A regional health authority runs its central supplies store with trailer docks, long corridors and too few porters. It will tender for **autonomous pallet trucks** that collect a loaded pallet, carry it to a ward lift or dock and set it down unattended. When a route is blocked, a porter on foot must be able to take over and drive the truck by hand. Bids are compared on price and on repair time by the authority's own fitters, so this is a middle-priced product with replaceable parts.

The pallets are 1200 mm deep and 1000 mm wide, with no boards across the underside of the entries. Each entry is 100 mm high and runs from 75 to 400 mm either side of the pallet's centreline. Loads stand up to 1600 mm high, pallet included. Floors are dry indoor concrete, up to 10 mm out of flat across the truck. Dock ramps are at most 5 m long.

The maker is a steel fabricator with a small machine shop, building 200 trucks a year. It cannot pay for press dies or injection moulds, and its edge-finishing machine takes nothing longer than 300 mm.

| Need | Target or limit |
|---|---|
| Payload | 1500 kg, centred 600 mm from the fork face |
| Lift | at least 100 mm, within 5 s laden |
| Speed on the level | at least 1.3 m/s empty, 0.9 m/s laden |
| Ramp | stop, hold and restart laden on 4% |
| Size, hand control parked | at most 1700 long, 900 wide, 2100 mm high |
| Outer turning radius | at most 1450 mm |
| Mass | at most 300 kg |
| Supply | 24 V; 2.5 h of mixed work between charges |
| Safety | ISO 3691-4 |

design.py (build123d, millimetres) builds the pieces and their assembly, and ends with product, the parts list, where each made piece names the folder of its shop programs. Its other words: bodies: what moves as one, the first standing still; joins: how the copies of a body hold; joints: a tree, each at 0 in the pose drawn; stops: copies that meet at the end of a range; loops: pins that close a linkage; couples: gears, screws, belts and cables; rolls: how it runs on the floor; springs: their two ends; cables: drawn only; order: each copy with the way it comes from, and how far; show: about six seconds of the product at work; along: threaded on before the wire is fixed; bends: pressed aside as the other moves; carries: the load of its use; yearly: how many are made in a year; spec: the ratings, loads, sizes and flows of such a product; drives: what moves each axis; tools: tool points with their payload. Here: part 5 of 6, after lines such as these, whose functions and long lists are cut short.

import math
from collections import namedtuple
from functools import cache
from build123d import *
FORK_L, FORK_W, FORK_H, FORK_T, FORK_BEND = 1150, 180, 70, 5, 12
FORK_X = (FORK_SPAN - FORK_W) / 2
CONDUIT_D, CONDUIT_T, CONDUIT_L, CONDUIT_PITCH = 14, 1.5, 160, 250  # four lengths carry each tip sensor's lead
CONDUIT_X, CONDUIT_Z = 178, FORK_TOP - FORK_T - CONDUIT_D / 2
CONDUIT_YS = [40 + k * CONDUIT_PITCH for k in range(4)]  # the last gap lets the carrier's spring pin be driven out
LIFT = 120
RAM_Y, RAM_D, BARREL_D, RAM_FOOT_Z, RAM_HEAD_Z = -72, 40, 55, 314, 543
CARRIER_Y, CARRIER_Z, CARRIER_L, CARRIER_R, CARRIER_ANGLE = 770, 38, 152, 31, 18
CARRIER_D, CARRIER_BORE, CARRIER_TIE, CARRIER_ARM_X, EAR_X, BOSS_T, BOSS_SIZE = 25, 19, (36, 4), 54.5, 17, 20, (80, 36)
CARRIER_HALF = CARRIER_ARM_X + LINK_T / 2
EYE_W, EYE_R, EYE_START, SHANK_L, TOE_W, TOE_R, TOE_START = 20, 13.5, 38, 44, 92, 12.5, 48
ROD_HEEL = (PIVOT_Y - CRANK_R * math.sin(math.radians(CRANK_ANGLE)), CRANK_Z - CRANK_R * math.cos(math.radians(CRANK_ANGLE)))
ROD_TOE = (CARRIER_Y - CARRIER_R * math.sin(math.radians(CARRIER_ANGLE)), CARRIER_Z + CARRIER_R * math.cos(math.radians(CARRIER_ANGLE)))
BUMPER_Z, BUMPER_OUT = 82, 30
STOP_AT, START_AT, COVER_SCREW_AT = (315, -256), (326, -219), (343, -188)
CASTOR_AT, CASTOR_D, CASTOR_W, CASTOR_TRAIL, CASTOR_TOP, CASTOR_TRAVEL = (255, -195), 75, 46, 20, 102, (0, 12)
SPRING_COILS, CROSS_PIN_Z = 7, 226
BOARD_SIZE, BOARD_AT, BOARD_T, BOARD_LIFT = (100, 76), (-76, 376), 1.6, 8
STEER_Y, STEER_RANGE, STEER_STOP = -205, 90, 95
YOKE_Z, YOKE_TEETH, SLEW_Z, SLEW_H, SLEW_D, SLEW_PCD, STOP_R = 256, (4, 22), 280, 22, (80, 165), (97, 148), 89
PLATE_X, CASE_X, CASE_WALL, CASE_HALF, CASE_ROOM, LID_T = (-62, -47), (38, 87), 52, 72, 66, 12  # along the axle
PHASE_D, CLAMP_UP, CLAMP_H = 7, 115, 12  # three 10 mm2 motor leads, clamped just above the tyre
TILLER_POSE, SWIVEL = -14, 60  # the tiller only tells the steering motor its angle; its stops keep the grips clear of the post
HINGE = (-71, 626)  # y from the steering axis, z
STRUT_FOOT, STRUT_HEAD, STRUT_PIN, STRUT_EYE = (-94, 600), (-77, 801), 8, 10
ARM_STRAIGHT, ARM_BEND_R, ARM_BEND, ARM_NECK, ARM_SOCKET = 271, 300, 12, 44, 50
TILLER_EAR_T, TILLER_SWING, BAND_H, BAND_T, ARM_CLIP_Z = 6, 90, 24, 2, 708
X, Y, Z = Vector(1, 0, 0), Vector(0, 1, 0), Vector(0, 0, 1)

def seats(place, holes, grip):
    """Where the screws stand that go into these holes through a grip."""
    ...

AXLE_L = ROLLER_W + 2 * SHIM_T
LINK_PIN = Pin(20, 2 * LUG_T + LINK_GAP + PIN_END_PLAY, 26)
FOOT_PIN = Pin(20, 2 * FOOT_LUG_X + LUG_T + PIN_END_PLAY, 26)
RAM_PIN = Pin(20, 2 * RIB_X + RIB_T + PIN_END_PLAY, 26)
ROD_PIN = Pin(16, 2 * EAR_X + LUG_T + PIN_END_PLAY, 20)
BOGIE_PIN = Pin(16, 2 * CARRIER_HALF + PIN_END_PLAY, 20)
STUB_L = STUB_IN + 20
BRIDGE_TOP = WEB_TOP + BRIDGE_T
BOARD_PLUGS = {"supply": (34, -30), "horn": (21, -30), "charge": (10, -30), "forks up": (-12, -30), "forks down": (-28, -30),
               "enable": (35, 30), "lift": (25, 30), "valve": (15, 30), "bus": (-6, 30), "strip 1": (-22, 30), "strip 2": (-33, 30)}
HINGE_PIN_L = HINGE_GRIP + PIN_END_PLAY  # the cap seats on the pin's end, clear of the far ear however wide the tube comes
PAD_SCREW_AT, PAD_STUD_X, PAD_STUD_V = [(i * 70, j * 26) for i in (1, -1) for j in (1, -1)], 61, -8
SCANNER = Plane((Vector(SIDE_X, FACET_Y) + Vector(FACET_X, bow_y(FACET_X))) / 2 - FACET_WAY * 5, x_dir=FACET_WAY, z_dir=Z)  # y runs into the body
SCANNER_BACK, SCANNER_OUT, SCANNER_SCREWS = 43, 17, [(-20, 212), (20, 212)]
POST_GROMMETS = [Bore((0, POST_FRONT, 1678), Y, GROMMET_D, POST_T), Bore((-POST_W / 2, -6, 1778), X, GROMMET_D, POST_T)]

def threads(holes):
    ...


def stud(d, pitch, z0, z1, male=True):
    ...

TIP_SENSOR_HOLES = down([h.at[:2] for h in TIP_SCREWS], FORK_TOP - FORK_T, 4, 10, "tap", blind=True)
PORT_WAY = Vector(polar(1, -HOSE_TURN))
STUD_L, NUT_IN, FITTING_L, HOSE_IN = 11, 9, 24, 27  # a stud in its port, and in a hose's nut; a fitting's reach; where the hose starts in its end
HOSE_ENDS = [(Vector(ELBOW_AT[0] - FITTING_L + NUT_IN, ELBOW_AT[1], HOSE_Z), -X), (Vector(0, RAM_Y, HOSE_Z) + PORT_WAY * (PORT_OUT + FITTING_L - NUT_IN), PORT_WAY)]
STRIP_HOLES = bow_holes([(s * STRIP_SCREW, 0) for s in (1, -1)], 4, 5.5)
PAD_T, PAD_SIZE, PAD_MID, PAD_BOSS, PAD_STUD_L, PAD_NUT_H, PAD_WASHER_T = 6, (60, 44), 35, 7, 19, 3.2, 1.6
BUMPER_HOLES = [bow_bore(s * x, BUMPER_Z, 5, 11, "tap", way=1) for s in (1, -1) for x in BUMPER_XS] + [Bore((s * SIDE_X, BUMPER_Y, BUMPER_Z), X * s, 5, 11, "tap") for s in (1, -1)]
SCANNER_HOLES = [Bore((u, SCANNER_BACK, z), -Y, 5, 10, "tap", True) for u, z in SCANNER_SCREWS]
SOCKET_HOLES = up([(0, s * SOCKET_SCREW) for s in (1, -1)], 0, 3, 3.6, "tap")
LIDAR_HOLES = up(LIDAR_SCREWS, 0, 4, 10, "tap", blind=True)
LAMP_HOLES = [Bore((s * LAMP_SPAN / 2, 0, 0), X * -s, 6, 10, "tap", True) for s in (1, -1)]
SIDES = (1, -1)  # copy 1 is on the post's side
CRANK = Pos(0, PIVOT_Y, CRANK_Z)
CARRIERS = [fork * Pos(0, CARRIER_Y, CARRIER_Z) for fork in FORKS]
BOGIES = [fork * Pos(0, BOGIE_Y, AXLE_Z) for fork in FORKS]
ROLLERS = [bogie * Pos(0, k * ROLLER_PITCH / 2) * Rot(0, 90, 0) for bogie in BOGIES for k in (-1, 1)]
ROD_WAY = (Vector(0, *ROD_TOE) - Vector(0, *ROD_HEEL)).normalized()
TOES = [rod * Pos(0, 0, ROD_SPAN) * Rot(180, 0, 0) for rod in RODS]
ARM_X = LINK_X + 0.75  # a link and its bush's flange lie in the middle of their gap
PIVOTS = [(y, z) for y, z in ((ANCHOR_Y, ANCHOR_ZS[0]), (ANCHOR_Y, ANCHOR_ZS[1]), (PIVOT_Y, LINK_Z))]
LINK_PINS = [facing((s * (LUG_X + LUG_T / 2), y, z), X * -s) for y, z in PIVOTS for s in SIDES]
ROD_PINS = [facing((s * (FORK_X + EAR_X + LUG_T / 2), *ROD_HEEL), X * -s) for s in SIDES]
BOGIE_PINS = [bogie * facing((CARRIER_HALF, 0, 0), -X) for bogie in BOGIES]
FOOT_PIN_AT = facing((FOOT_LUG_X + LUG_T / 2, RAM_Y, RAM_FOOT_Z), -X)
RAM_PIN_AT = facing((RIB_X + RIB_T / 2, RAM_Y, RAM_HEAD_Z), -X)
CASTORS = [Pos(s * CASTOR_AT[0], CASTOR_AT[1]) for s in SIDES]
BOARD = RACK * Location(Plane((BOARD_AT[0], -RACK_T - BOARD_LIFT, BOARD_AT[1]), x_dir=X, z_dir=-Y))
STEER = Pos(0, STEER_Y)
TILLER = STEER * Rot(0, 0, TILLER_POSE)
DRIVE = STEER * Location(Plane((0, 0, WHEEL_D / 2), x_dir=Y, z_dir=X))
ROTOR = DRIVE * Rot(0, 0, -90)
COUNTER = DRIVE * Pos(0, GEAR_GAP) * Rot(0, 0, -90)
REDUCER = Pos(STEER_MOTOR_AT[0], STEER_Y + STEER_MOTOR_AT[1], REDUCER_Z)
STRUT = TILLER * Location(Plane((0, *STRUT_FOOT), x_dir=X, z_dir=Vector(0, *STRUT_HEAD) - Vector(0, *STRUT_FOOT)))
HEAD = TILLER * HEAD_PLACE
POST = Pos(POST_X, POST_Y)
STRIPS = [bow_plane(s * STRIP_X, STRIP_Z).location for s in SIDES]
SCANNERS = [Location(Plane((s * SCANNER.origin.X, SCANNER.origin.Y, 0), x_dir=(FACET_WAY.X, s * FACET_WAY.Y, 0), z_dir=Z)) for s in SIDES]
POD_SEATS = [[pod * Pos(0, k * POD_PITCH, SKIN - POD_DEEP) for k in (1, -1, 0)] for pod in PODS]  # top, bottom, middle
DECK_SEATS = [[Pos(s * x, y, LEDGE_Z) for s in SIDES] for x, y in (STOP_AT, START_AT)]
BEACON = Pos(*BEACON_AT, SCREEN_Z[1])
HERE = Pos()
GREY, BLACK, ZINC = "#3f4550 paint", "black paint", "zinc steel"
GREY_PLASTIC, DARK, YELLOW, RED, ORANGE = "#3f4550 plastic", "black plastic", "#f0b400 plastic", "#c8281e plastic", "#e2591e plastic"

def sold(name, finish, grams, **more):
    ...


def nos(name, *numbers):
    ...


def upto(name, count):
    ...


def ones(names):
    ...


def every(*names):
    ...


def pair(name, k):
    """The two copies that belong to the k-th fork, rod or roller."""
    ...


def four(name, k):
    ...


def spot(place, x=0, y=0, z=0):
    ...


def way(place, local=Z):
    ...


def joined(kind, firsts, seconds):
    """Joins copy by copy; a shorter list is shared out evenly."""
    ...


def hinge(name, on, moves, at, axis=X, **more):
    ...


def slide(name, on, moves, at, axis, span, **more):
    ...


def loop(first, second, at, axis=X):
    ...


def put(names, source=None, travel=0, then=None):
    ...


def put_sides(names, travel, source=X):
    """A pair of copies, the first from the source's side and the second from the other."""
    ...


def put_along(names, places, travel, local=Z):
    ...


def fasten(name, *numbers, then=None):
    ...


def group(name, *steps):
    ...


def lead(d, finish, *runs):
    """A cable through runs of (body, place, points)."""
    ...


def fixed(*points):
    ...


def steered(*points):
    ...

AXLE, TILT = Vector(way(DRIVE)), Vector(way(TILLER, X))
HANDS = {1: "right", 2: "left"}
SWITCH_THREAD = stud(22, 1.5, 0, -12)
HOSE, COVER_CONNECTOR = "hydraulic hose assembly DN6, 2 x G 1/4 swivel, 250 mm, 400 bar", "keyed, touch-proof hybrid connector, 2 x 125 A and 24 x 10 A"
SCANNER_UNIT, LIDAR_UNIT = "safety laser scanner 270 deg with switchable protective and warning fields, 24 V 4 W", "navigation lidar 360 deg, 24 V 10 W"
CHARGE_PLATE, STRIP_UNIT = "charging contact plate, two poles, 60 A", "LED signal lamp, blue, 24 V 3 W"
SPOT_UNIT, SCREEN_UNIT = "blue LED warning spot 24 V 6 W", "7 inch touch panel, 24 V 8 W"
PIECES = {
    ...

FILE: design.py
    "Battery": sold("lithium iron phosphate battery 24 V 60 Ah, with protection board, thermistor, plugs fused at 150 A for power and 80 A for charging, and a 40 A hand-charging port that its pilot switches on", "#1f4e9c paint", 13500),
    "Cover socket": sold(COVER_CONNECTOR, DARK, 110),
    "Cover plug": sold(COVER_CONNECTOR, DARK, 120),
    "Main contactor": sold("DC contactor 24 V coil, 150 A", DARK, 480),
    "Charge contactor": sold("DC contactor 24 V coil, 80 A", DARK, 300),
    "Main fuse": sold("bolt-in fuse 80 A with holder", DARK, 110),
    "Control fuse": sold("blade fuse 10 A with holder", DARK, 25),
    "Horn": sold("horn 24 V 12 W", DARK, 160),
    "Network unit": sold("wireless client and network switch, 24 V 6 W", "aluminium", 260),
    "Controller": sold("navigation controller, 24 V 18 W", "black anodised aluminium", 900),
    "Traction drive": sold("servo drive 24 V, 45 A, 120 A peak, with brake output, safe stop ramp and safe torque off", "black anodised aluminium", 520),
    "Steering drive": sold("servo drive 24 V, 12 A, 30 A peak, with safe torque off", "black anodised aluminium", 180),
    "Safety controller": sold("safety controller with speed monitor, 24 inputs and 4 outputs of 4 A, 24 V 5 W", YELLOW, 420),
    "Converter": sold("isolated DC converter 24 V to 24 V, 150 W", "aluminium", 140),
    "Lift limit switch": sold("three-wire inductive proximity switch M12, PNP, 24 V", "nickel", 15, threads=stud(12, 1, 0, -20)),
    "Zone switch": sold("inductive proximity switch M8, 24 V", "nickel", 8, threads=stud(8, 1, 0, -30)),
    "Tip sensor": sold("fork tip safety distance sensor with two outputs, 24 V 2 W", YELLOW, 190, threads=threads(TIP_SENSOR_HOLES)),
    "Scanner body": sold(SCANNER_UNIT, DARK, 210, threads=threads(SCANNER_HOLES)),
    "Scanner cap": sold(SCANNER_UNIT, YELLOW, 30),
    "Scanner optics": sold(SCANNER_UNIT, DARK, 60),
    "Bumper": sold("pressure-sensitive safety edge 40 x 30 on a steel rail, 24 V", "black rubber", 1300, threads=threads(BUMPER_HOLES)),
    "Charge plate": sold(CHARGE_PLATE, "#16855a plastic", 80),
    **{name: sold(CHARGE_PLATE, "nickel", 74, threads=[{"male": True, "d": 6, "pitch": 1, "from": (s * PAD_STUD_X, PAD_STUD_V, -2), "to": (s * PAD_STUD_X, PAD_STUD_V, -PAD_STUD_L)}]) for name, s in (("Plus pad", 1), ("Minus pad", -1))},
    "Docking tag": sold("self-adhesive reflector 32 x 32", "white plastic", 2),
    "Light strip": sold(STRIP_UNIT, "#1d5fd6 plastic", 30, threads=threads(STRIP_HOLES)),
    "Strip LEDs": sold(STRIP_UNIT, "#9fe4ff plastic", 4),
    "Key switch": sold("key switch 22 mm, 24 V 10 A", "chrome", 45, threads=SWITCH_THREAD),
    "Isolator": sold("battery isolator 22 mm, 24 V 125 A", YELLOW, 110, threads=SWITCH_THREAD),
    "Mode button": sold("push button 22 mm, 24 V 3 A", DARK, 25, threads=SWITCH_THREAD),
    "Service socket": sold("network socket 22 mm with cap", DARK, 20, threads=SWITCH_THREAD),
    "Brake release button": sold("mushroom push button 22 mm, changeover, 24 V 3 A", YELLOW, 30, threads=SWITCH_THREAD),
    "Stop button": sold("emergency stop button 22 mm, low head, 2 NC", RED, 45, threads=SWITCH_THREAD),
    "Start button": sold("push button 22 mm, 24 V 3 A", "#1e8c4a plastic", 25, threads=SWITCH_THREAD),
    "Charge socket": sold("charging socket 50 A, two poles and pilot contact, with flap", DARK, 60, threads=threads(SOCKET_HOLES)),
    "Lidar base": sold(LIDAR_UNIT, "aluminium", 200, threads=threads(LIDAR_HOLES)),
    "Lidar body": sold(LIDAR_UNIT, DARK, 330),
    "Lidar window": sold(LIDAR_UNIT, "#3a1418 plastic", 170),
    "Spot lamp": sold(SPOT_UNIT, BLACK, 260, threads=threads(LAMP_HOLES)),
    "Spot lens": sold(SPOT_UNIT, "#2f55ff plastic", 20),
    "Screen": sold(SCREEN_UNIT, DARK, 560),
    "Screen glass": sold(SCREEN_UNIT, "#27408f plastic", 40),
    "Beacon": sold("three-colour signal lamp with buzzer, 24 V 3 W", "#c9ccd0 plastic", 90, threads=SWITCH_THREAD),
    "Aerial": sold("stud aerial 2.4 and 5 GHz", DARK, 14, threads=stud(6, 1, 0, -8)),
}

BODIES = {
    "chassis": ["Shelf-1"],
    "barrel": [*ones("Cylinder barrel, Burst valve"), "Hose end-2"],
    "ram": ["Cylinder ram-1"],
    "fork frame": [*ones("Back plate, Heel beam, Cap plate, Ram hood, Guide pad, Ram pin"), "Cylinder circlip-2", *nos("Link pin", 5, 6), *nos("Link circlip", 5, 6), *four("Link shim", 3),
                   *[copy for name in ("Fork", "Tip band", "Rib", "Crank lug", "Crank bush", "Bearing saddle", "Bearing cap", "Tip sensor", "Carrier pin", "Grommet", "Guide insert") for copy in upto(name, 2)],
                   *[copy for name in ("Fork stiffener", "Frame lug", "Crank shell", "Pivot boss", "Carrier shim", "Carrier spring pin") for copy in upto(name, 4)], *upto("Fork conduit", 8), *every("Tip screw", "Guide screw", "Hood screw", "Cap screw")],
    "crank": ["Lift shaft-1", *upto("Crank ear", 4), *[copy for name in ("Crank arm", "Crank pin", "Crank shim", "Crank spring pin", "Link bush", "Rod pin", "Rod circlip") for copy in upto(name, 2)]],
    **{f"{hand} link": [f"Upper link-{k}", *nos("Link bush", k + 2, k + 4)] for k, hand in HANDS.items()},
    **{f"{hand} rod": [f"{name}-{k}" for name in ("Push rod", "Rod eye", "Left-hand nut", "Eye bush", "Rod head", "Rod nut", "Toe pin", "Toe spring pin")] for k, hand in HANDS.items()},
    **{f"{hand} carrier": [f"Carrier tube-{k}", f"Bogie pin-{k}", f"Bogie circlip-{k}", *pair("Carrier arm", k), *pair("Toe bush", k), *pair("Carrier bush", k)] for k, hand in HANDS.items()},
    **{f"{hand} bogie": [*pair("Bogie plate", k), *pair("Bogie bush", k), *pair("Roller axle", k), *four("Roller shim", k), *four("Roller bearing inner", k), *four("Axle screw", k)] for k, hand in HANDS.items()},
    **{f"roller {k}": [f"Roller core-{k}", f"Roller tread-{k}", *pair("Roller bearing outer", k)] for k in (1, 2, 3, 4)},
    **{f"{hand} plunger": [f"Castor plunger-{k}", f"Castor pin-{k}", f"Castor stem-{k}"] for k, hand in HANDS.items()},
    **{f"{hand} swivel": [f"Castor fork-{k}"] for k, hand in HANDS.items()},
    **{f"{hand} castor": [f"Castor wheel-{k}"] for k, hand in HANDS.items()},
    "steering": [*ones("Steering gear, Motor plate, Cable clamp, Motor housing, Stator, Bearing 6003 outer, Bearing 608 outer, Bearing 61820 inner, Bearing 61908 outer, Brake body, Encoder case, Gear case, Gear cover"),
                 *ones("Bearing NJ202 outer, Steering stop, Slewing ring inner, Angle hub, Angle ring"), *upto("Winding", 2), *upto("Bearing 6002 outer", 2), *upto("Dowel", 4),
                 *every("Housing screw", "Clamp screw", "Brake screw", "Encoder screw", "Gear cover screw", "Yoke screw", "Inner ring screw")],
    "drive wheel": [*ones("Wheel hub, Tyre, Bearing 61820 outer, Bearing 61908 inner, Shaft seal, Wheel gear, Hub key, Hub circlip"), *every("Tyre screw")],
    "countershaft": [*ones("Countershaft, First gear, Counter key, Bearing NJ202 inner"), "Bearing 6002 inner-2"],
    "rotor": ones("Rotor shaft, Motor rotor, Bearing 6002 inner, Bearing 6003 inner, Bearing 608 inner, Brake disc, Brake key, Encoder disc, Motor pinion, Pinion key"),
    "steering pinion": ones("Reducer shaft, Steering pinion, Pinion screw"),
    "tiller foot": [*ones("Steering shaft, Stop plate, Friction washer, Shaft circlip, Tiller ring, Clevis, Clevis screw, Clevis grommet, Tiller stop, Zone switch"), *upto("Tiller bush", 2)],
    "tiller": [*ones("Tiller arm, Tiller band, Clip screw, Tiller pin, Pin cap, Pin cap screw, Gas spring pin, Head nut plate, Tiller head, Reversing button, Horn button"),
               *upto("Tiller ear", 2), *upto("Gas spring spacer", 2), *upto("Throttle wing", 2), *every("Head screw")],
    "gas spring rod": ["Gas spring rod-1"],
    "gas spring tube": ["Gas spring tube-1"],
}

PINS = [*upto("Link pin", 6), *upto("Rod pin", 2), *upto("Bogie pin", 2), *ones("Foot pin, Ram pin")]
BULKHEADS, LINK_LUGS = ones("Bulkhead, Battery bulkhead"), [*upto("Link lug", 3), "Link wall-1"]

# Welds are MIG fillets; the screen case is TIG welded, and the nut plates are tacked inside their tubes.
# Cut edges that a hand meets are broken 0.3 before bending, welding or coating: small pieces are tumbled, and those over 300 mm brushed.
# Bushes, spring pins, inserts, grommets, the seal and the post's plug are sold oversize and drawn at the size of their holes
# The ring that turns is pressed on its seat before the bearing goes in; the ring that stands slides in.
# Glue is retaining compound on round seats, thread-locker on the zone switch, and acrylic adhesive on the pods and the tag;
# the screen's glass and the strips' LEDs come bonded in their units.
# The gear case is packed with grease, and its cover set on liquid gasket.
JOINS = [
    *joined("weld", upto("Fork", 2), upto("Tip band", 2)), *joined("weld", upto("Fork", 2), upto("Pivot boss", 4)), *joined("weld", upto("Fork", 2), upto("Fork stiffener", 4)), *joined("weld", ["Heel beam-1"], upto("Fork", 2)),
    *joined("weld", upto("Fork", 2), upto("Fork conduit", 8)),
    *joined("weld", ["Back plate-1"], ["Heel beam-1", *upto("Fork", 2), *upto("Rib", 2), *upto("Frame lug", 4), *upto("Crank lug", 2), *upto("Bearing saddle", 2)]), *joined("weld", ["Cap plate-1"], upto("Rib", 2)),
    *joined("weld", ["Lift shaft-1"], upto("Crank arm", 2) + upto("Crank ear", 4)), *joined("weld", upto("Carrier tube", 2), upto("Carrier arm", 4)),
    *joined("weld", ["Shelf-1"], upto("Web", 2) + upto("Cylinder lug", 2)),
    *[join for name in ("Floor", "Tray") for join in joined("weld", upto("Web", 2), upto(name, 2))],
    *[join for name in ("Floor", "Tray", "Side tab") for join in joined("weld", BULKHEADS, upto(name, 2))],
    *joined("weld", 2 * BULKHEADS, LINK_LUGS), *joined("weld", ["Tray-2"], ["Link wall-1"]),
    *joined("weld", ["Skirt-1"], upto("Slot floor", 2) + upto("Slot roof", 2) + upto("Cover tab", 3)),
    *[join for a, b in (("Slot wall", "Slot floor"), ("Slot wall", "Slot roof"), ("Slot roof", "Scanner bracket")) for join in joined("weld", upto(a, 2), upto(b, 2))],
    *joined("weld", ones("Post, Post, Steering shaft, Screen case"), ones("Lidar shelf, Post nut plate, Stop plate, Screen back")), *joined("weld", ["Tiller arm-1"], [*upto("Tiller ear", 2), *ones("Tiller band, Head nut plate")]),
    *joined("press", upto("Crank lug", 2), upto("Crank bush", 2)), *joined("press", upto("Crank arm", 2) + nos("Upper link", 1, 2, 1, 2), upto("Link bush", 6)),
    *joined("press", upto("Rod eye", 2), upto("Eye bush", 2)), *[join for name in ("Carrier bush", "Toe bush") for join in joined("press", upto("Carrier arm", 4), upto(name, 4))], *joined("press", upto("Bogie plate", 4), upto("Bogie bush", 4)),
    *joined("press", ["Guide pad-1"], upto("Guide insert", 2)), *joined("press", ["Clevis-1"], [*upto("Tiller bush", 2), "Tiller stop-1"]), *joined("press", ones("Post, Tiller arm, Tiller ear"), ones("Post cap, Gas spring pin, Tiller pin")),
    *joined("press", ["Tiller housing-1"], upto("Steering bush", 2)), *joined("press", ["Top bridge-1"], upto("Swivel stop", 2)),
    *joined("press", ["Lift shaft-1"], upto("Crank spring pin", 2)), *joined("press", upto("Pivot boss", 4), upto("Carrier spring pin", 4)), *joined("press", upto("Rod head", 2), upto("Toe spring pin", 2)),
    *joined("press", upto("Castor plunger", 2), upto("Castor pin", 2)),
    *joined("press", upto("Roller axle", 4), upto("Roller bearing inner", 8)), *joined("press", upto("Roller core", 4), upto("Roller bearing outer", 8)),
    *joined("press", ["Rotor shaft-1"], ones("Bearing 6002 inner, Bearing 6003 inner, Bearing 608 inner, Motor pinion, Brake key, Pinion key")),
    *joined("press", ["Countershaft-1"], ["Bearing 6002 inner-2", *ones("Bearing NJ202 inner, Counter key, First gear")]),
    *joined("press", ["Wheel hub-1"], ones("Bearing 61820 outer, Bearing 61908 inner, Shaft seal, Hub key, Wheel gear")),
    *joined("press", ones("Gear case, Gear case, Motor plate, Gear case"), upto("Dowel", 4)), *joined("press", ones("Steering gear, Shelf, Shelf"), ["Steering stop-1", *upto("Shelf stop", 2)]),
    *joined("press", [*LINK_LUGS, *nos("Frame lug", 2, 4), *nos("Crank ear", 1, 4), *nos("Carrier arm", 1, 3), *ones("Cylinder lug, Rib")], PINS),
    *joined("snap", [*PINS, *ones("Wheel hub, Steering shaft")], [*upto("Link circlip", 6), *upto("Rod circlip", 2), *upto("Bogie circlip", 2), *upto("Cylinder circlip", 2), *ones("Hub circlip, Shaft circlip")]),
    *joined("press", ones("Back plate, Back plate, Post, Post, Clevis, Electronics plate, Electronics plate, Bulkhead"), [*upto("Grommet", 4), "Clevis grommet-1", *upto("Plate grommet", 3)]),
    *joined("glue", ones("Motor housing, Rotor shaft, Rotor shaft, Angle hub, Steering shaft, Skirt, Screen"), ones("Stator, Motor rotor, Encoder disc, Angle ring, Tiller ring, Docking tag, Screen glass")),
    *joined("glue", upto("Bearing saddle", 2) + upto("Bearing cap", 2), upto("Crank shell", 4)), *joined("crimp", ["Hose end-1"], ["Hose-1"]),
    *joined("glue", ones("Clevis, Gear case"), ones("Zone switch, Bearing NJ202 outer")), *joined("glue", upto("Light strip", 2), upto("Strip LEDs", 2)), *joined("glue", ["Front cover-1"], upto("Switch pod", 2)),
]

SWIVEL_RANGE = [-SWIVEL - TILLER_POSE, SWIVEL - TILLER_POSE]

JOINTS = [
    # The controller keeps the steering within STEER_RANGE of straight ahead; the stop pins meet at STEER_STOP.
    hinge("steering", "chassis", "steering", spot(STEER, z=SLEW_Z + SLEW_H / 2), Z, range=[-STEER_RANGE, STEER_RANGE]),
    hinge("steering pinion", "chassis", "steering pinion", spot(REDUCER), Z),
    hinge("drive wheel", "steering", "drive wheel", spot(DRIVE), AXLE),
    hinge("countershaft", "steering", "countershaft", spot(COUNTER, z=CASE_WALL), AXLE),
    hinge("rotor", "steering", "rotor", spot(DRIVE), AXLE),
    hinge("tiller swivel", "chassis", "tiller foot", spot(TILLER, z=BRIDGE_TOP), Z, range=SWIVEL_RANGE, holds_by=["Friction washer-1", "Steering bush-2"]),
    hinge("tiller", "tiller foot", "tiller", spot(TILLER, 0, *HINGE), TILT, range=[0, TILLER_SWING], holds_by="hand"),
    hinge("gas spring swing", "tiller foot", "gas spring rod", spot(STRUT), TILT, range=[0, 100]),
    slide("gas spring", "gas spring rod", "gas spring tube", spot(STRUT, z=90), way(STRUT), (-50, 0)),
    hinge("cylinder swing", "chassis", "barrel", (0, RAM_Y, RAM_FOOT_Z), range=[-3, 0.5]),
    slide("lift", "barrel", "ram", (0, RAM_Y, RAM_FOOT_Z + 180), Z, (0, LIFT)),
    hinge("ram head", "ram", "fork frame", (0, RAM_Y, RAM_HEAD_Z), range=[-0.5, 3]),
    hinge("crank", "fork frame", "crank", spot(CRANK), range=[0, 45]),
    *[joint for k, hand in HANDS.items() for s in [SIDES[k - 1]] for joint in (
        hinge(f"{hand} link", "chassis", f"{hand} link", (s * ARM_X, *PIVOTS[1]), range=[0, 45]),
        hinge(f"{hand} rod", "crank", f"{hand} rod", (s * FORK_X, *ROD_HEEL), range=[-45, 0]),
        hinge(f"{hand} carrier", "fork frame", f"{hand} carrier", spot(CARRIERS[k - 1]), range=[-53, 0]),
        hinge(f"{hand} bogie", f"{hand} carrier", f"{hand} bogie", spot(BOGIES[k - 1]), range=[-10, 62], holds_by="load"),
        slide(f"{hand} spring", "chassis", f"{hand} plunger", spot(CASTORS[k - 1], z=CROSS_PIN_Z), Z, CASTOR_TRAVEL),
        hinge(f"{hand} swivel", f"{hand} plunger", f"{hand} swivel", spot(CASTORS[k - 1], z=CASTOR_TOP - 12), Z),
        hinge(f"{hand} castor", f"{hand} swivel", f"{hand} castor", spot(CASTORS[k - 1], 0, CASTOR_TRAIL, CASTOR_D / 2)))],
    *[hinge(f"roller {k}", f"{HANDS[(k + 1) // 2]} bogie", f"roller {k}", spot(ROLLERS[k - 1])) for k in (1, 2, 3, 4)],
]

LOOPS = [
    loop("crank", "chassis", (ARM_X, *PIVOTS[0])),
    *[loop(f"{hand} link", "fork frame", (SIDES[k - 1] * ARM_X, *PIVOTS[2])) for k, hand in HANDS.items()],
    *[loop(f"{hand} rod", f"{hand} carrier", (SIDES[k - 1] * FORK_X + CARRIER_ARM_X, *ROD_TOE)) for k, hand in HANDS.items()],
    loop("gas spring tube", "tiller", spot(TILLER, 0, *STRUT_HEAD), TILT),
]


def bearing(name, k):
    return [f"{name} inner-{k}", f"{name} outer-{k}"]


def pin_up(pin, clip, place, size, then=None):
    return put(pin, way(place, -Z), size.grip + 5, then) + put(clip, way(place), 6)


def roller_steps(k):
    ends = 2 * k - 1, 2 * k
    return group(f"roller {k}", put([f"Roller core-{k}", f"Roller tread-{k}"]), put_sides([bearing("Roller bearing", n) for n in ends], 15),
                 put(f"Roller axle-{k}", X, AXLE_L), put_sides(pair("Roller shim", k), 3))


def running_gear_steps(k):
    """A fork's bogie, carrier and rod, pinned together."""
    ends, hand = (2 * k - 1, 2 * k), HANDS[k]
    return sum([
        *[roller_steps(n) for n in ends],
        group(f"{hand} bogie", put(f"Bogie plate-{ends[0]}"), put([f"@roller {n}" for n in ends], -X, 20), put(f"Bogie plate-{ends[1]}", -X, 20), fasten("Axle screw", *range(4 * k - 3, 4 * k + 1)),
              put_sides(pair("Bogie bush", k), 12)),
        group(f"{hand} heel", put(f"Rod eye-{k}"), put(f"Eye bush-{k}", X, EYE_W + 1), put(f"Left-hand nut-{k}", ROD_WAY, SHANK_L)),
        group(f"{hand} toe", put(f"Rod head-{k}"), put(f"Rod nut-{k}", -ROD_WAY, SHANK_L)),
        group(f"{hand} rod", put(f"Push rod-{k}"), put_sides([f"@{hand} heel", f"@{hand} toe"], SHANK_L, -ROD_WAY)),
        group(f"{hand} running gear", put(f"Carrier tube-{k}"), put_sides(pair("Carrier arm", k), 20), put_sides(pair("Carrier bush", k), 16), put_sides(pair("Toe bush", k), 16),
              put(f"@{hand} bogie", -Z, 70), pin_up(f"Bogie pin-{k}", f"Bogie circlip-{k}", BOGIE_PINS[k - 1], BOGIE_PIN),
              put(f"@{hand} rod", Z, 40), put(f"Toe pin-{k}", X, 2 * CARRIER_HALF + 1), put(f"Toe spring pin-{k}", way(TOES[k - 1], Y), 26)),
    ], [])


def link_pin_steps(*numbers, source=-Y, then=None):
    """The shims that fill each gap are slid in, and the pin is pressed through them."""
    shims = put([shim for k in numbers for shim in pair("Link shim", k)], source, 36)
    return shims + [step for k in numbers for step in pin_up(f"Link pin-{k}", f"Link circlip-{k}", LINK_PINS[k - 1], LINK_PIN, then)]


def switch_steps(switches, seats, first_nut):
    nuts = nos("Panel nut", *range(first_nut, first_nut + len(switches)))
    return put_along(switches, seats, 32) + put_along(nuts, seats, 26, -Z)


ORDER = sum([
    # fork frame
    *[group(f"{hand} fork", put(f"Fork-{k}"), put(f"Tip band-{k}", Y, 360), put_sides(pair("Pivot boss", k), 25, -X), put(pair("Fork stiffener", k), -Z, 40),
            put(four("Fork conduit", k), X * SIDES[k - 1], 25, Z * -FORK_H)) for k, hand in HANDS.items()],
    group("crank", put("Lift shaft-1"), put_sides(upto("Crank arm", 2), 140), put_sides(nos("Crank ear", 2, 3), 60), put_sides(nos("Crank ear", 1, 4), 30), put_sides(upto("Link bush", 2), 17, -X)),
    running_gear_steps(1), running_gear_steps(2), group("guide pad", put("Guide pad-1"), put(upto("Guide insert", 2), X, 5)),
    group("fork frame", put("Back plate-1"), put(upto("Rib", 2), -Y, 70), put("Cap plate-1", Z, 20), put(nos("Frame lug", 1, 3), -Y, 70), put(nos("Frame lug", 2, 4), -Y, 70), put(upto("Crank lug", 2) + upto("Bearing saddle", 2), -Y, 80),
          put(["@right fork", "@left fork"], Y, 40), put("Heel beam-1", Y, 40), put(upto("Grommet", 2), Y, 10), put_sides(upto("Crank bush", 2), 17, -X), put(nos("Crank shell", 1, 2), -Y, 25),
          put("@crank", -Y, 100), put(upto("Crank shim", 2), -Y, 45), put_sides(upto("Crank pin", 2), STUB_L + 1), put(upto("Crank spring pin", 2), -Z, 40),
          put(["@right running gear", "@left running gear"], -Z, 100), put(upto("Carrier shim", 4), -Z, 36), put_sides(upto("Carrier pin", 2), FORK_W + 1), put(upto("Carrier spring pin", 4), -Z, 32),
          *[pin_up(f"Rod pin-{k}", f"Rod circlip-{k}", ROD_PINS[k - 1], ROD_PIN) for k in HANDS], put(nos("Crank shell", 3, 4), -Y, 25), put(upto("Bearing cap", 2), -Y, 25), fasten("Cap screw"),
          put(upto("Tip sensor", 2), -Z, 60), fasten("Tip screw"), put("@guide pad", -X, 20), fasten("Guide screw")),
    # drive unit: every gear and bearing is pressed while its shaft can be backed up; the finished countershaft slides past the wheel gear into its rollers
    group("rotor", put("Rotor shaft-1"), put("Motor rotor-1", -AXLE, 109), put(bearing("Bearing 6002", 1), -AXLE, 66), put(bearing("Bearing 6003", 1), AXLE, 96)),
    group("countershaft", put("Countershaft-1"), put("Counter key-1", way(COUNTER, X), 12), put("First gear-1", AXLE, 24), put(bearing("Bearing 6002", 2), AXLE, 10), put("Bearing NJ202 inner-1", -AXLE, 12)),
    group("gear case", put("Gear case-1"), put(nos("Dowel", 1, 2), AXLE, 11), put("Bearing NJ202 outer-1", AXLE, 47)),
    group("wheel", put("Wheel hub-1"), put("Shaft seal-1", -AXLE, 62), put(bearing("Bearing 61820", 1), -AXLE, 15), put(bearing("Bearing 61908", 1), AXLE, 38), put("Tyre-1", -AXLE, 72), fasten("Tyre screw"),
          put("Hub key-1", way(DRIVE, X), 9), put("@gear case", AXLE, 40), put("Wheel gear-1", AXLE, 48), put("Hub circlip-1", AXLE, 28), put("@countershaft", AXLE, 53)),
    group("drive unit", put("Motor housing-1"), put(["Stator-1", *upto("Winding", 2)], -AXLE, 48), put("@rotor", -AXLE, 145), put("Motor plate-1", -AXLE, 68), fasten("Housing screw"),
          put("Cable clamp-1", AXLE, 10), fasten("Clamp screw"), put("@wheel", AXLE, 130), put("Pinion key-1", way(ROTOR, X), 6), put("Motor pinion-1", AXLE, 21), put(bearing("Bearing 608", 1), AXLE, 8),
          put("Gear cover-1", AXLE, 12), fasten("Gear cover screw"),
          put("Brake key-1", way(ROTOR, X), 12), put(ones("Brake body, Brake disc"), -AXLE, 58), fasten("Brake screw"), put(ones("Encoder case, Encoder disc"), -AXLE, 14), fasten("Encoder screw"),
          put(nos("Dowel", 3, 4), Z, 10), put("Steering gear-1", Z, 12), fasten("Yoke screw"), put("Steering stop-1", Z, 16)),
    group("cylinder", put(ones("Cylinder barrel, Cylinder ram")), put("Burst valve-1", PORT_WAY, STUD_L + 1)), group("power unit", put("Power unit-1"), put("Hose elbow-1", -Y, STUD_L + 1)),
    *[group(f"{hand} link", put(f"Upper link-{k}"), put(nos("Link bush", k + 2, k + 4), X * -SIDES[k - 1], 17)) for k, hand in HANDS.items()],
    *[group(f"{hand} castor", put(f"Castor plunger-{k}"), put(f"Castor spring-{k}", Z, 135), put(f"Castor sleeve-{k}", Z, 110), put(f"Castor pin-{k}", X, 50)) for k, hand in HANDS.items()],
    # post, electronics, covers and tiller
    group("screen", put("Screen case-1"), put("Screen back-1", Y, 70), switch_steps(["Beacon-1"], [BEACON], 11), put(upto("Aerial", 2), Z, 10), put(upto("Aerial nut", 2), -Z, 60, Y * -90), put(ones("Screen, Screen glass"), -Y, 30), fasten("Screen screw")),
    group("lidar", put("Level plate-2"), put(ones("Lidar base, Lidar body, Lidar window"), Z, 10), fasten("Lidar screw")),
    group("post", put("Post-1"), put("Post nut plate-1", -Z, 270), put("Lidar shelf-1", -Y, 60), put("Post cap-1", Z, 16), put_along(nos("Grommet", 3, 4), seats(POST, POST_GROMMETS, 0), 10), fasten("Clip screw", 2),
          put("Level plate-1", Z, 10), put(upto("Level pad", 4), Z, 10), put("@lidar", Z, 10), fasten("Level screw"),
          put("Lamp bracket-1", -Z, 10), fasten("Bracket screw"), put(ones("Spot lamp, Spot lens"), -Z, 50), fasten("Lamp screw"), put("@screen", -Y, 70), fasten("Case screw")),
    group("electronics", put("Electronics plate-1"), put([*ones("Controller, Safety controller, Converter"), *upto("Plate grommet", 2)], -Y, 10), put(ones("Traction drive, Steering drive"), Y, 10), fasten("Unit screw"),
          put(upto("Board standoff", 4), -Y, 8), put("IO board-1", -Y, 10), fasten("Board screw")),
    group("steering shaft", put("Steering shaft-1"), put("Stop plate-1", -Z, 30), put("Tiller ring-1", -Z, 15), put("Friction washer-1", Z, 90)),
    group("tiller housing", put("Tiller housing-1"), put_sides(upto("Steering bush", 2), 15, Z)),
    group("bridge", put("Top bridge-1"), put(upto("Swivel stop", 2), -Z, 12), put("@tiller housing", Z, 14), fasten("Neck screw"), put("@steering shaft", -Z, 96), put("Shaft circlip-1", Z, 38),
          put("Tiller reader-1", -Z, 10), fasten("Tiller reader screw"), put(upto("Deck standoff", 4), Z, 10)),
    *[group(f"{hand} slot", put(f"Slot wall-{k}"), put(f"Slot floor-{k}", -Z, 10), put(f"Slot roof-{k}", Z, 10), put(f"Scanner bracket-{k}", Z, 10)) for k, hand in HANDS.items()],
    group("skirt", put("Skirt-1"), put(["@right slot", "@left slot"], Z, 150), put(upto("Cover tab", 3), Y, 10), put_along([[f"Scanner {part}-{k}" for part in ("body", "cap", "optics")] for k in HANDS], SCANNERS, 70, -Y),
          fasten("Scanner screw"), put("Bumper-1", -Y, 220), fasten("Bumper screw"),
          put(ones("Charge plate, Plus pad, Minus pad"), -Y, 24), fasten("Pad screw"), put(nos("Pad nut", 1, 2), Y, 13), put(upto("Cable lug", 2), Y, 10), put(upto("Pad washer", 2), Y, 8), put(nos("Pad nut", 3, 4), Y, 6),
          put("Docking tag-1", -Y, 10)),
    group("top cover", put("Top cover-1"), switch_steps(upto("Stop button", 2) + upto("Start button", 2), DECK_SEATS[0] + DECK_SEATS[1], 7)),
    group("front cover", put("Front cover-1"), put_along([[f"Light strip-{k}", f"Strip LEDs-{k}"] for k in HANDS], STRIPS, 10), fasten("Strip screw"), put_sides(upto("Switch pod", 2), 20),
          switch_steps(["Key switch-1", "Service socket-1", "Isolator-1", "Key switch-2", "Brake release button-1", "Mode button-1"], POD_SEATS[0] + POD_SEATS[1], 1), put("Charge socket-1", -X, 26), fasten("Socket screw")),
    group("clevis", put("Clevis-1"), put("Clevis grommet-1", Z, 10), put_sides(upto("Tiller bush", 2), 12, TILT), put("Zone switch-1", TILT, 32)),
    group("tiller", put("Tiller arm-1"), put_sides(upto("Tiller ear", 2), 10, TILT), put("Tiller band-1", way(TILLER, -Y), 10), put("Head nut plate-1", way(HEAD), 35),
          put(upto("Gas spring spacer", 2), -Z, 145), put(ones("Gas spring tube, Gas spring rod"), way(STRUT, -Z), 150), put("Gas spring pin-1", TILT, 62), fasten("Clip screw", 1),
          put([*ones("Tiller head, Reversing button, Horn button"), *upto("Throttle wing", 2)], way(HEAD), ARM_SOCKET + 2), fasten("Head screw")),
    # the truck
    put("Shelf-1"), put(upto("Cylinder lug", 2), Y, 60), put_sides(upto("Web", 2), 20), put(upto("Floor", 2), -Z, 20), put(BULKHEADS, Y, 20), put(upto("Link lug", 3), -Y, 20),
    put_sides(upto("Side tab", 2), 20), put(upto("Tray", 2), -Y, 220), put("Link wall-1", Z, 20),
    put(upto("Lift limit switch", 2), -X, 22), put(upto("Switch nut", 2), -X, 12), put(upto("Shelf stop", 2), -Z, 24), put(ones("Slewing ring outer, Slewing ring inner"), -Z, 260), fasten("Outer ring screw"),
    put(ones("Steering motor, Reducer shaft"), Z, 60), fasten("Reducer screw"), put("Steering pinion-1", -Z, 30), fasten("Pinion screw"), put("Pinion guard-1", -Z, 46), fasten("Guard screw"),
    put("@drive unit", -Z, 300), put("Angle hub-1", Z, 30), fasten("Inner ring screw"), put("Angle ring-1", Z, 12), put("Angle reader-1", Z, 20), fasten("Reader screw"),
    put("@cylinder", Y, 80), pin_up("Foot pin-1", "Cylinder circlip-1", FOOT_PIN_AT, FOOT_PIN), put(["@right link", "@left link"], Y, 130), link_pin_steps(3, 4),
    put("@post", Y, 80), fasten("Post screw"), put("Plate grommet-3", -Y, 10), put_sides(ones("Charge contactor, Network unit"), 20), fasten("Web unit screw"), put("Horn-1", Z, 20), fasten("Horn screw", then=Z * 40), put(ones("Main fuse, Control fuse"), -Y, 20), fasten("Fuse screw"),
    put("@power unit", -Y, 160), fasten("Pump screw"), *[put(f"Hose end-{k}", along, NUT_IN + 1) for k, (_, along) in enumerate(HOSE_ENDS, 1)], [{"put": ["Hose-1"], "in_place": "threaded"}],
    put("@fork frame", Y, 220), link_pin_steps(1, 2), link_pin_steps(5, 6, source=-Z, then=Z * 260), pin_up("Ram pin-1", "Cylinder circlip-2", RAM_PIN_AT, RAM_PIN), put("Ram hood-1", Z, 50), fasten("Hood screw"),
    put(["@right castor", "@left castor"], -Z, 220), fasten("Sleeve screw"), *[put([f"Castor {part}-{k}" for part in ("stem", "fork", "wheel")], -Z, 80) for k in HANDS],
    put(ones("Main contactor, Cover socket"), Z, 20), put("Battery-1", -Y, 290), fasten("Tray screw"), fasten("Plug screw"), put("@electronics", -Y, 60), fasten("Plate screw"), put("@bridge", Z, 110), fasten("Bridge screw"), fasten("Bulkhead screw"),
    put("@skirt", -Y, 240), fasten("Skirt screw"), fasten("Side screw", 1, 2), put("@top cover", Z, 140), fasten("Top cover screw", then=Z * 30 - Y * 200), put(upto("Deck panel", 2), Z, 10), fasten("Panel screw"),
    put("Post collar-1", Z, 40, Y * -30), fasten("Collar screw"), put("Cover plug-1", Z, 14), put("@front cover", -Y, 240), fasten("Side screw", 3, 4),
    put("@clevis", Z, 36), fasten("Clevis screw"), put("@tiller", Z, 60), put("Tiller stop-1", TILT, 72), put("Tiller pin-1", TILT, HINGE_PIN_L + 1), put("Pin cap-1", -TILT, 10), fasten("Pin cap screw"),
], [])


def lift_to(height):
    """The bogies stay flat on the floor while the carriers swing down."""
    rock = round(math.degrees(math.asin(height / CARRIER_L)), 1)
    return {"move": {"lift": height, "right bogie": rock, "left bogie": rock}, "seconds": 0.3, "steady": True}


def mirrored(s, *points):
    return [(s * x, y, z) for x, y, z in points]


PLUS, MINUS, SHEATH, MOTOR_LEAD = "red rubber", "black rubber", "dark grey rubber", "orange rubber"
SCANNER_LEAD = tuple(SCANNER.from_local_coords((0, SCANNER_BACK, 235)))


def plug(name):
    """Where a lead ends on the IO board."""
    return tuple((BOARD * Pos(*BOARD_PLUGS[name], BOARD_T + 10)).position)


def clamped(k):
    """A motor lead from the housing's notch, up the motor plate and through the clamp."""
    flat = PLATE_X[1] + PHASE_D / 2
    return steered(*[(x, k * PHASE_D, z) for x, z in ((flat + 1, 146), (flat, 160), (flat, 204), (flat + 0.5, 226), (-36, 241), (-16, 260), (-8, 279))])


def from_the_tip(k):
    """Through the fork's conduits, round the lift shaft, up the back plate and along the top of the upper link, whose pins it bends round."""
    tip, heel = CONDUIT_YS[-1] + CONDUIT_L, CONDUIT_YS[0]
    conduit = [(CONDUIT_X, y, CONDUIT_Z) for y in (tip + 10, tip - 40, heel + 40, heel - 10)]
    fork = [(234, 1035.5, 74), (222, 1016, 74), (192, 998, 75), *conduit, (180, -8, 71), (180, -30, 70),
            (180, -67, 72), (180, -87, 96), (180, -74, 130), (178, -48, 170), (170, -40, 220), (158, -38, 290), (156, -38, 345)]
    return ("fork frame", HERE, mirrored(SIDES[k - 1], *fork)), (f"{HANDS[k]} link", HERE, mirrored(SIDES[k - 1], (156, -48, 376), (156, -80, 386), (156, -170, 419)))


# Supply rails
#   Power, 24 V, 10 mm2: battery (60 Ah) - isolator - main fuse (80 A) - main contactor - traction drive (45 A, 120 A for seconds), steering drive
#     (30 A peak, by 6 mm2 links) and power unit (60 A, at a standstill); the minus leads run back to the battery.
#   Charge, 24 to 29 V: pads (60 A, 10 mm2) - charge contactor - the battery's charging plug (80 A fuse). The hand charger's socket (50 A, 6 mm2) has a
#     40 A port of its own on the battery, which is dead until the charger's pilot closes; the pilot also forbids travel.
#   Control, 24 V, 6 A, 1.5 mm2: main fuse - control fuse (10 A) - key switches - converter - controller, safety controller, IO board and network unit.
#   Whatever reaches the front cover, apart from the hand charger's leads, goes through the cover plug and socket.
# Loads and sensors
#   Drive motor: traction drive, three orange 10 mm2 leads. Its encoder: the drive's feedback input, which passes both channels to the safety controller.
#   Brake (1 A): the brake release button's changeover. At rest it joins the coil to the drive's brake output; held down, straight to the control fuse,
#     so that a stopped truck can be pushed clear. With no battery, the brake's release screws free it.
#   Steering motor and encoder: steering drive, orange cable. The controller turns the wheel to the tiller's angle.
#   Lift contactor, lowering valve, horn, light strips, charge contactor: IO board outputs. Both limit switches: its three-wire inputs.
#   Tiller head, service socket, and through the post lidar, screen, spot lamp and beacon: controller. Aerials: network unit.
# Safety controller
#   It reads the stop buttons, bumper, scanners, tip sensors, both angle readers, the wheel's speed, the zone switch, the mode button and the pilot.
#   A stop opens the plus of the lift contactor and the lowering valve at once, ramps the drive down, and then takes off the torque, closes the brake
#     and drops the main contactor. Only a start button resets it.
#   It allows 1.5 m/s with the forks down, 1.0 with them raised and 0.3 forks first, and picks the scanners' fields by speed and steering angle:
#     a warning field slows the truck, and at 0.1 m/s, for docking, the bumper alone guards it. In tiller mode the fields are off, and it drives only in the tiller's zone.
CABLES = [
    # power
    lead(7, PLUS, fixed((-222, -293, 392), (-146, -299, 360), (154, -313, 328), (245, -295, 303), (281, -264, 284))),  # battery to cover socket
    lead(7, PLUS, fixed((322, -240, 324), (308, -231, 396), (310, -190, 420), (327, -166, 427))),  # cover plug to isolator
    lead(7, PLUS, fixed((310, -238, 324), (292, -235, 397), (295, -200, 431), (327, -158, 436))),  # and back
    lead(7, PLUS, fixed((330, -236, 288), (346, -224, 309), (344, -211, 326), (292, -142, 396))),  # cover socket to main fuse
    lead(7, PLUS, fixed((290, -142, 456), (288, -220, 380), (268, -244, 349), (250, -256, 330))),  # main fuse to main contactor
    lead(7, PLUS, fixed((203, -267, 330), (186, -272, 341), (171, -274, 343), (130, -277, 338), (111, -271, 342), (101, -257, 350), (100, -240, 364), (108, -226, 395))),  # main contactor to traction drive
    lead(7, PLUS, fixed((224, -262, 330), (222, -248, 438), (220, -231, 464))),  # main contactor to power unit
    lead(7, MINUS, fixed((-222, -285, 404), (-42, -280, 383), (13, -240, 372), (44, -235, 379), (66, -240, 395))),  # battery to traction drive
    lead(7, MINUS, fixed((125, -224, 456), (156, -234, 460), (171, -239, 462), (193, -244, 465), (210, -245, 468), (224, -242, 472), (238, -231, 478))),  # on to the power unit
    lead(6, PLUS, fixed((55, -244, 484), (-8, -244, 470), (-55, -244, 460))),  # traction drive to steering drive
    lead(6, MINUS, fixed((55, -244, 474), (-55, -244, 450))),  # and its minus
    # charging
    lead(7, PLUS, fixed((PAD_STUD_X, -321.5, 244.5), (81, -314, 315), (116, -279, 374), (157, -279, 434), (168, -230, 494))),  # pad to charge contactor
    lead(7, PLUS, fixed((166, -230, 524), (140, -277, 522), (35, -316, 518), (-101, -309, 480), (-222, -285, 419))),  # charge contactor to battery
    lead(7, MINUS, fixed((-PAD_STUD_X, -321.5, 244.5), (-121, -311, 321), (-173, -294, 359), (-222, -285, 391))),  # pad to battery
    lead(6, PLUS, fixed((-350, -206, 332), (-346, -212, 340), (-340, -221, 352), (-334, -232, 364))),  # charge socket to the battery's hand-charging plug
    lead(6, MINUS, fixed((-348, -219, 332), (-343, -221, 339), (-338, -225, 345), (-333, -232, 351))),  # its minus
    lead(3, SHEATH, fixed((-356, -226, 326), (-350, -234, 334), (-347, -238, 338), (-338, -250, 354))),  # its pilot
    # control supply and buses
    lead(4, PLUS, fixed((305, -130, 392), (313, -130, 392))),  # main fuse to control fuse
    lead(4, PLUS, fixed((322, -142, 392), (330, -160, 379), (354, -219, 341), (330, -248, 294))),  # control fuse to cover socket
    lead(4, PLUS, fixed((308, -264, 295), (297, -274, 305), (260, -286, 330), (202, -285, 341), (142, -279, 351), (50, -276, 350))),  # cover socket, from the key switches, to converter
    lead(4, MINUS, fixed((76, -246, 395), (100, -242, 372), (93, -270, 359), (50, -268, 362))),  # traction drive's minus to converter
    lead(4, SHEATH, fixed((20, -276, 400), (20, -276, 435))),  # converter to controller
    lead(4, SHEATH, fixed((50, -276, 384), (70, -280, 405))),  # converter to safety controller
    lead(4, SHEATH, fixed((20, -284, 350), (-16, -307, 352), plug("supply"))),  # converter to IO board
    lead(4, SHEATH, fixed((-74, -294, 435), (-78, -285, 419), plug("bus"))),  # controller to IO board
    lead(5, SHEATH, fixed((36, -278, 500), (48, -278, 500))),  # controller to safety controller
    lead(5, SHEATH, fixed((-124, -266, 476), (-152, -260, 472), (-158, -238, 472), (-140, -222, 478), (-124, -221, 478), (-110, -228, 468))),  # controller to steering drive
    lead(5, SHEATH, fixed((55, -244, 410), (30, -244, 415), (-30, -244, 427), (-55, -244, 432))),  # bus and torque off between the drives
    lead(5, SHEATH, fixed((-124, -276, 506), (-152, -259, 511), (-158, -230, 518))),  # controller to network unit, with its supply
    lead(5, SHEATH, fixed((320, -264, 295), (271, -298, 317), (87, -305, 359), (-16, -290, 435))),  # cover socket to controller, for the service socket
    # front cover: its leads are tied to it, and end in one plug
    lead(5, SHEATH, fixed((322, -254, 324), (316, -246, 430), (313, -182, 460), (327, -161, 468))),  # first key switch
    lead(5, SHEATH, fixed((298, -238, 324), (307, -230, 341), (330, -214, 380), (334, -171, 394))),  # service socket
    lead(7, SHEATH, fixed((282, -254, 324), (275, -275, 381), (235, -294, 403), (76, -317, 383), (-241, -298, 376), (-338, -269, 402), (-334, -171, 431))),  # mode button, with the cores for its neighbours
    lead(4, SHEATH, fixed((-333, -161, 441), (-333, -161, 458))),  # second key switch
    lead(4, SHEATH, fixed((-333, -161, 421), (-333, -161, 404))),  # brake release button
    lead(4, SHEATH, fixed((300, -257, 324), (301, -242, 415), (255, -267, 462), STRIPS[0].position)),  # right light strip
    lead(4, SHEATH, fixed((292, -257, 324), (282, -280, 390), (246, -296, 410), (123, -322, 390), (7, -325, 385), (-98, -314, 390), (-182, -280, 450), STRIPS[1].position)),  # left light strip
    # drive unit: from the clamp up through the slewing ring, where the leads have 200 mm to twist in
    lead(PHASE_D, MOTOR_LEAD, clamped(0), steered((-13, -1, 338)), fixed((-1, -214, 392), (18, -219, 417), (55, -222, 440))),  # three phases to the traction drive
    lead(PHASE_D, MOTOR_LEAD, clamped(-1), steered((2, -6, 310)), fixed((1, -208, 359), (19, -213, 391), (55, -227.5, 420))),
    lead(PHASE_D, MOTOR_LEAD, clamped(1), steered((1, 7, 310)), fixed((5, -196, 397), (24, -203, 435), (55, -216.5, 462))),
    lead(5, SHEATH, steered((-110, 4, 123), (-108, 27, 149), (-92, 54, 181), (-63, 68, 208), (-35, 62, 227), (-5, 32, 249), (6, 15, 273), (10, 8, 318)),
         fixed((19, -186, 383), (33, -181, 407), (49, -185, 419), (76, -208, 430))),  # encoder to traction drive
    lead(4, SHEATH, steered((-84, -22, 151.5), (-77, -53, 178), (-61, -68, 202), (-37, -62, 223), (-7, -33, 247), (5, -17, 272), (9, -6, 316)),
         fixed((15, -212, 358), (42, -222, 374), (73, -235, 370), (97, -251, 361), (127, -271, 351), (188, -290, 334), (255, -282, 310), (277, -277, 302), (296, -264, 294))),  # brake to cover socket
    lead(4, SHEATH, fixed((308, -264, 285), (266, -288, 286), (211, -285, 298), (142, -229, 351), (120, -240, 395))),  # cover socket to the traction drive's brake output and minus
    lead(8, MOTOR_LEAD, fixed((-100, -220, 436), (-89, -155, 430))),  # steering drive to its motor and encoder
    # tiller: the leads slide in the steering shaft, and have their slack below it
    lead(5, SHEATH, ("tiller", TILLER, [(0, -102, 1112), (11, -84, 958), (20, -67, 822), (20, -79, 709), (17, -68, 674)]),
         ("tiller foot", TILLER, [(10, -36, 663), (6, -21, 657), (2, -6, 647), (1, 4, 632), (1, 9, 608), (3, 9, 561), (2, 4, 514)]),
         fixed((-11, -199, 480), (-35, -191, 458), (-73, -184, 448), (-126, -189, 451), (-154, -211, 458), (-161, -241, 462), (-150, -264, 463), (-124, -280, 464))),  # tiller head to controller
    lead(3, SHEATH, ("tiller foot", TILLER, [(-2, -57, 602), (-11, -53, 613), (-9, -52, 628), (-10, -50, 651), (-8, -29, 662), (-4, -9, 652), (-2, -4, 635), (0, -8, 605), (3, -6, 560), (6, 1, 513)]),
         fixed((11, -195, 487), (40, -186, 474), (122, -190, 474), (149, -205, 474), (157, -251, 471), (145, -270, 470), (128, -278, 470))),  # zone switch to safety controller
    # IO board
    lead(4, SHEATH, fixed(plug("lift"), (32, -317, 408), (124, -318, 409), (220, -231, 490))),  # lift contactor
    lead(4, SHEATH, fixed(plug("valve"), (31, -289, 368), (252, -239, 372), (300, -202, 377))),  # lowering valve
    lead(4, SHEATH, fixed(plug("horn"), (-26, -273, 340), (132, -259, 328), (204, -220, 321), (265, -198, 328), (312, -185, 298))),  # horn
    lead(4, SHEATH, fixed(plug("charge"), (-20, -276, 375), (6, -244, 384), (80, -193, 416), (131, -202, 453), (152, -231, 481), (156, -242, 501), (152, -230, 522))),  # charge contactor's coil
    lead(4, SHEATH, fixed(plug("forks up"), (-29, -279, 362), (29, -205, 378), (125.5, -128, 459))),  # upper limit switch
    lead(4, SHEATH, fixed(plug("forks down"), (-92, -279, 351), (-63, -281, 363), (-26, -271, 372), (3, -236, 364), (29, -209, 360), (115, -137, 356), (125.5, -128, 355))),  # lower limit switch
    lead(4, SHEATH, fixed((330, -258, 295), (349, -265, 337), (309, -284, 367), (11, -311, 373), plug("strip 1"))),  # right light strip
    lead(4, SHEATH, fixed((330, -252, 282), (351, -263, 317), (326, -276, 344), (112, -311, 359), (-33, -298, 380), plug("strip 2"))),  # left light strip
    # safety controller: outputs
    lead(4, SHEATH, fixed((122, -290, 405), (156, -269, 358), (196, -256, 306))),  # main contactor's coil
    lead(6, SHEATH, fixed((128, -268, 498), (152, -261, 494), (160, -246, 484), (150, -232, 474), (125, -228, 470))),  # the drives' stop ramp and torque off; the wheel's encoder comes back in it
    lead(4, SHEATH, fixed((56, -296, 405), (21, -316, 386), plug("enable"))),  # plus of the lift contactor and the lowering valve
    # safety controller: inputs
    lead(5, SHEATH, fixed((*STOP_AT, 528), (290, -255, 512), (207, -263, 504), (128, -300, 506))),  # right stop button
    lead(5, SHEATH, fixed(*mirrored(-1, (*STOP_AT, 528)), (-290, -257, 514), (-200, -262, 510), (-124, -268, 532), (25, -279, 532), (60, -282, 515))),  # left stop button
    lead(4, SHEATH, fixed((*START_AT, 528), (301, -225, 513), (236, -234, 505), (128, -306, 494))),  # right start button
    lead(4, SHEATH, fixed(*mirrored(-1, (*START_AT, 528)), (-311, -219, 520), (-217, -216, 516), (-179, -242, 536), (-139, -263, 550), (40, -271, 540), (74, -274, 515))),  # left start button
    lead(6, SHEATH, fixed(SCANNER_LEAD, (224, -225, 224), (167, -263, 254), (149, -291, 323), (102, -306, 405))),  # right scanner, with its field selection
    lead(6, SHEATH, fixed(*mirrored(-1, SCANNER_LEAD), (-230, -226, 237), (-169, -266, 257), (-149, -291, 324), (-100, -290, 366), (-7, -293, 376), (38, -307, 384), (68, -304, 405))),  # left scanner
    lead(4, SHEATH, fixed((88, -306, 405), (110, -299, 359), (120, -306, 331), (122, -309, 311), (116, -299, 134), (117, -297, 111), (117, -303, 95), (120, -329, BUMPER_Z))),  # bumper
    lead(4, SHEATH, fixed((320, -264, 285), (291, -293, 315), (155, -310, 371), (112, -298, 405))),  # mode button, from the cover socket
    lead(4, SHEATH, fixed((66, -223, 334), (88, -243, 347), (93, -267, 373), (92, -272, 405))),  # wheel's angle reader
    lead(4, SHEATH, fixed((20, -160, 520), (138, -196, 457), (159, -258, 453), (128, -292, 484))),  # tiller's angle reader
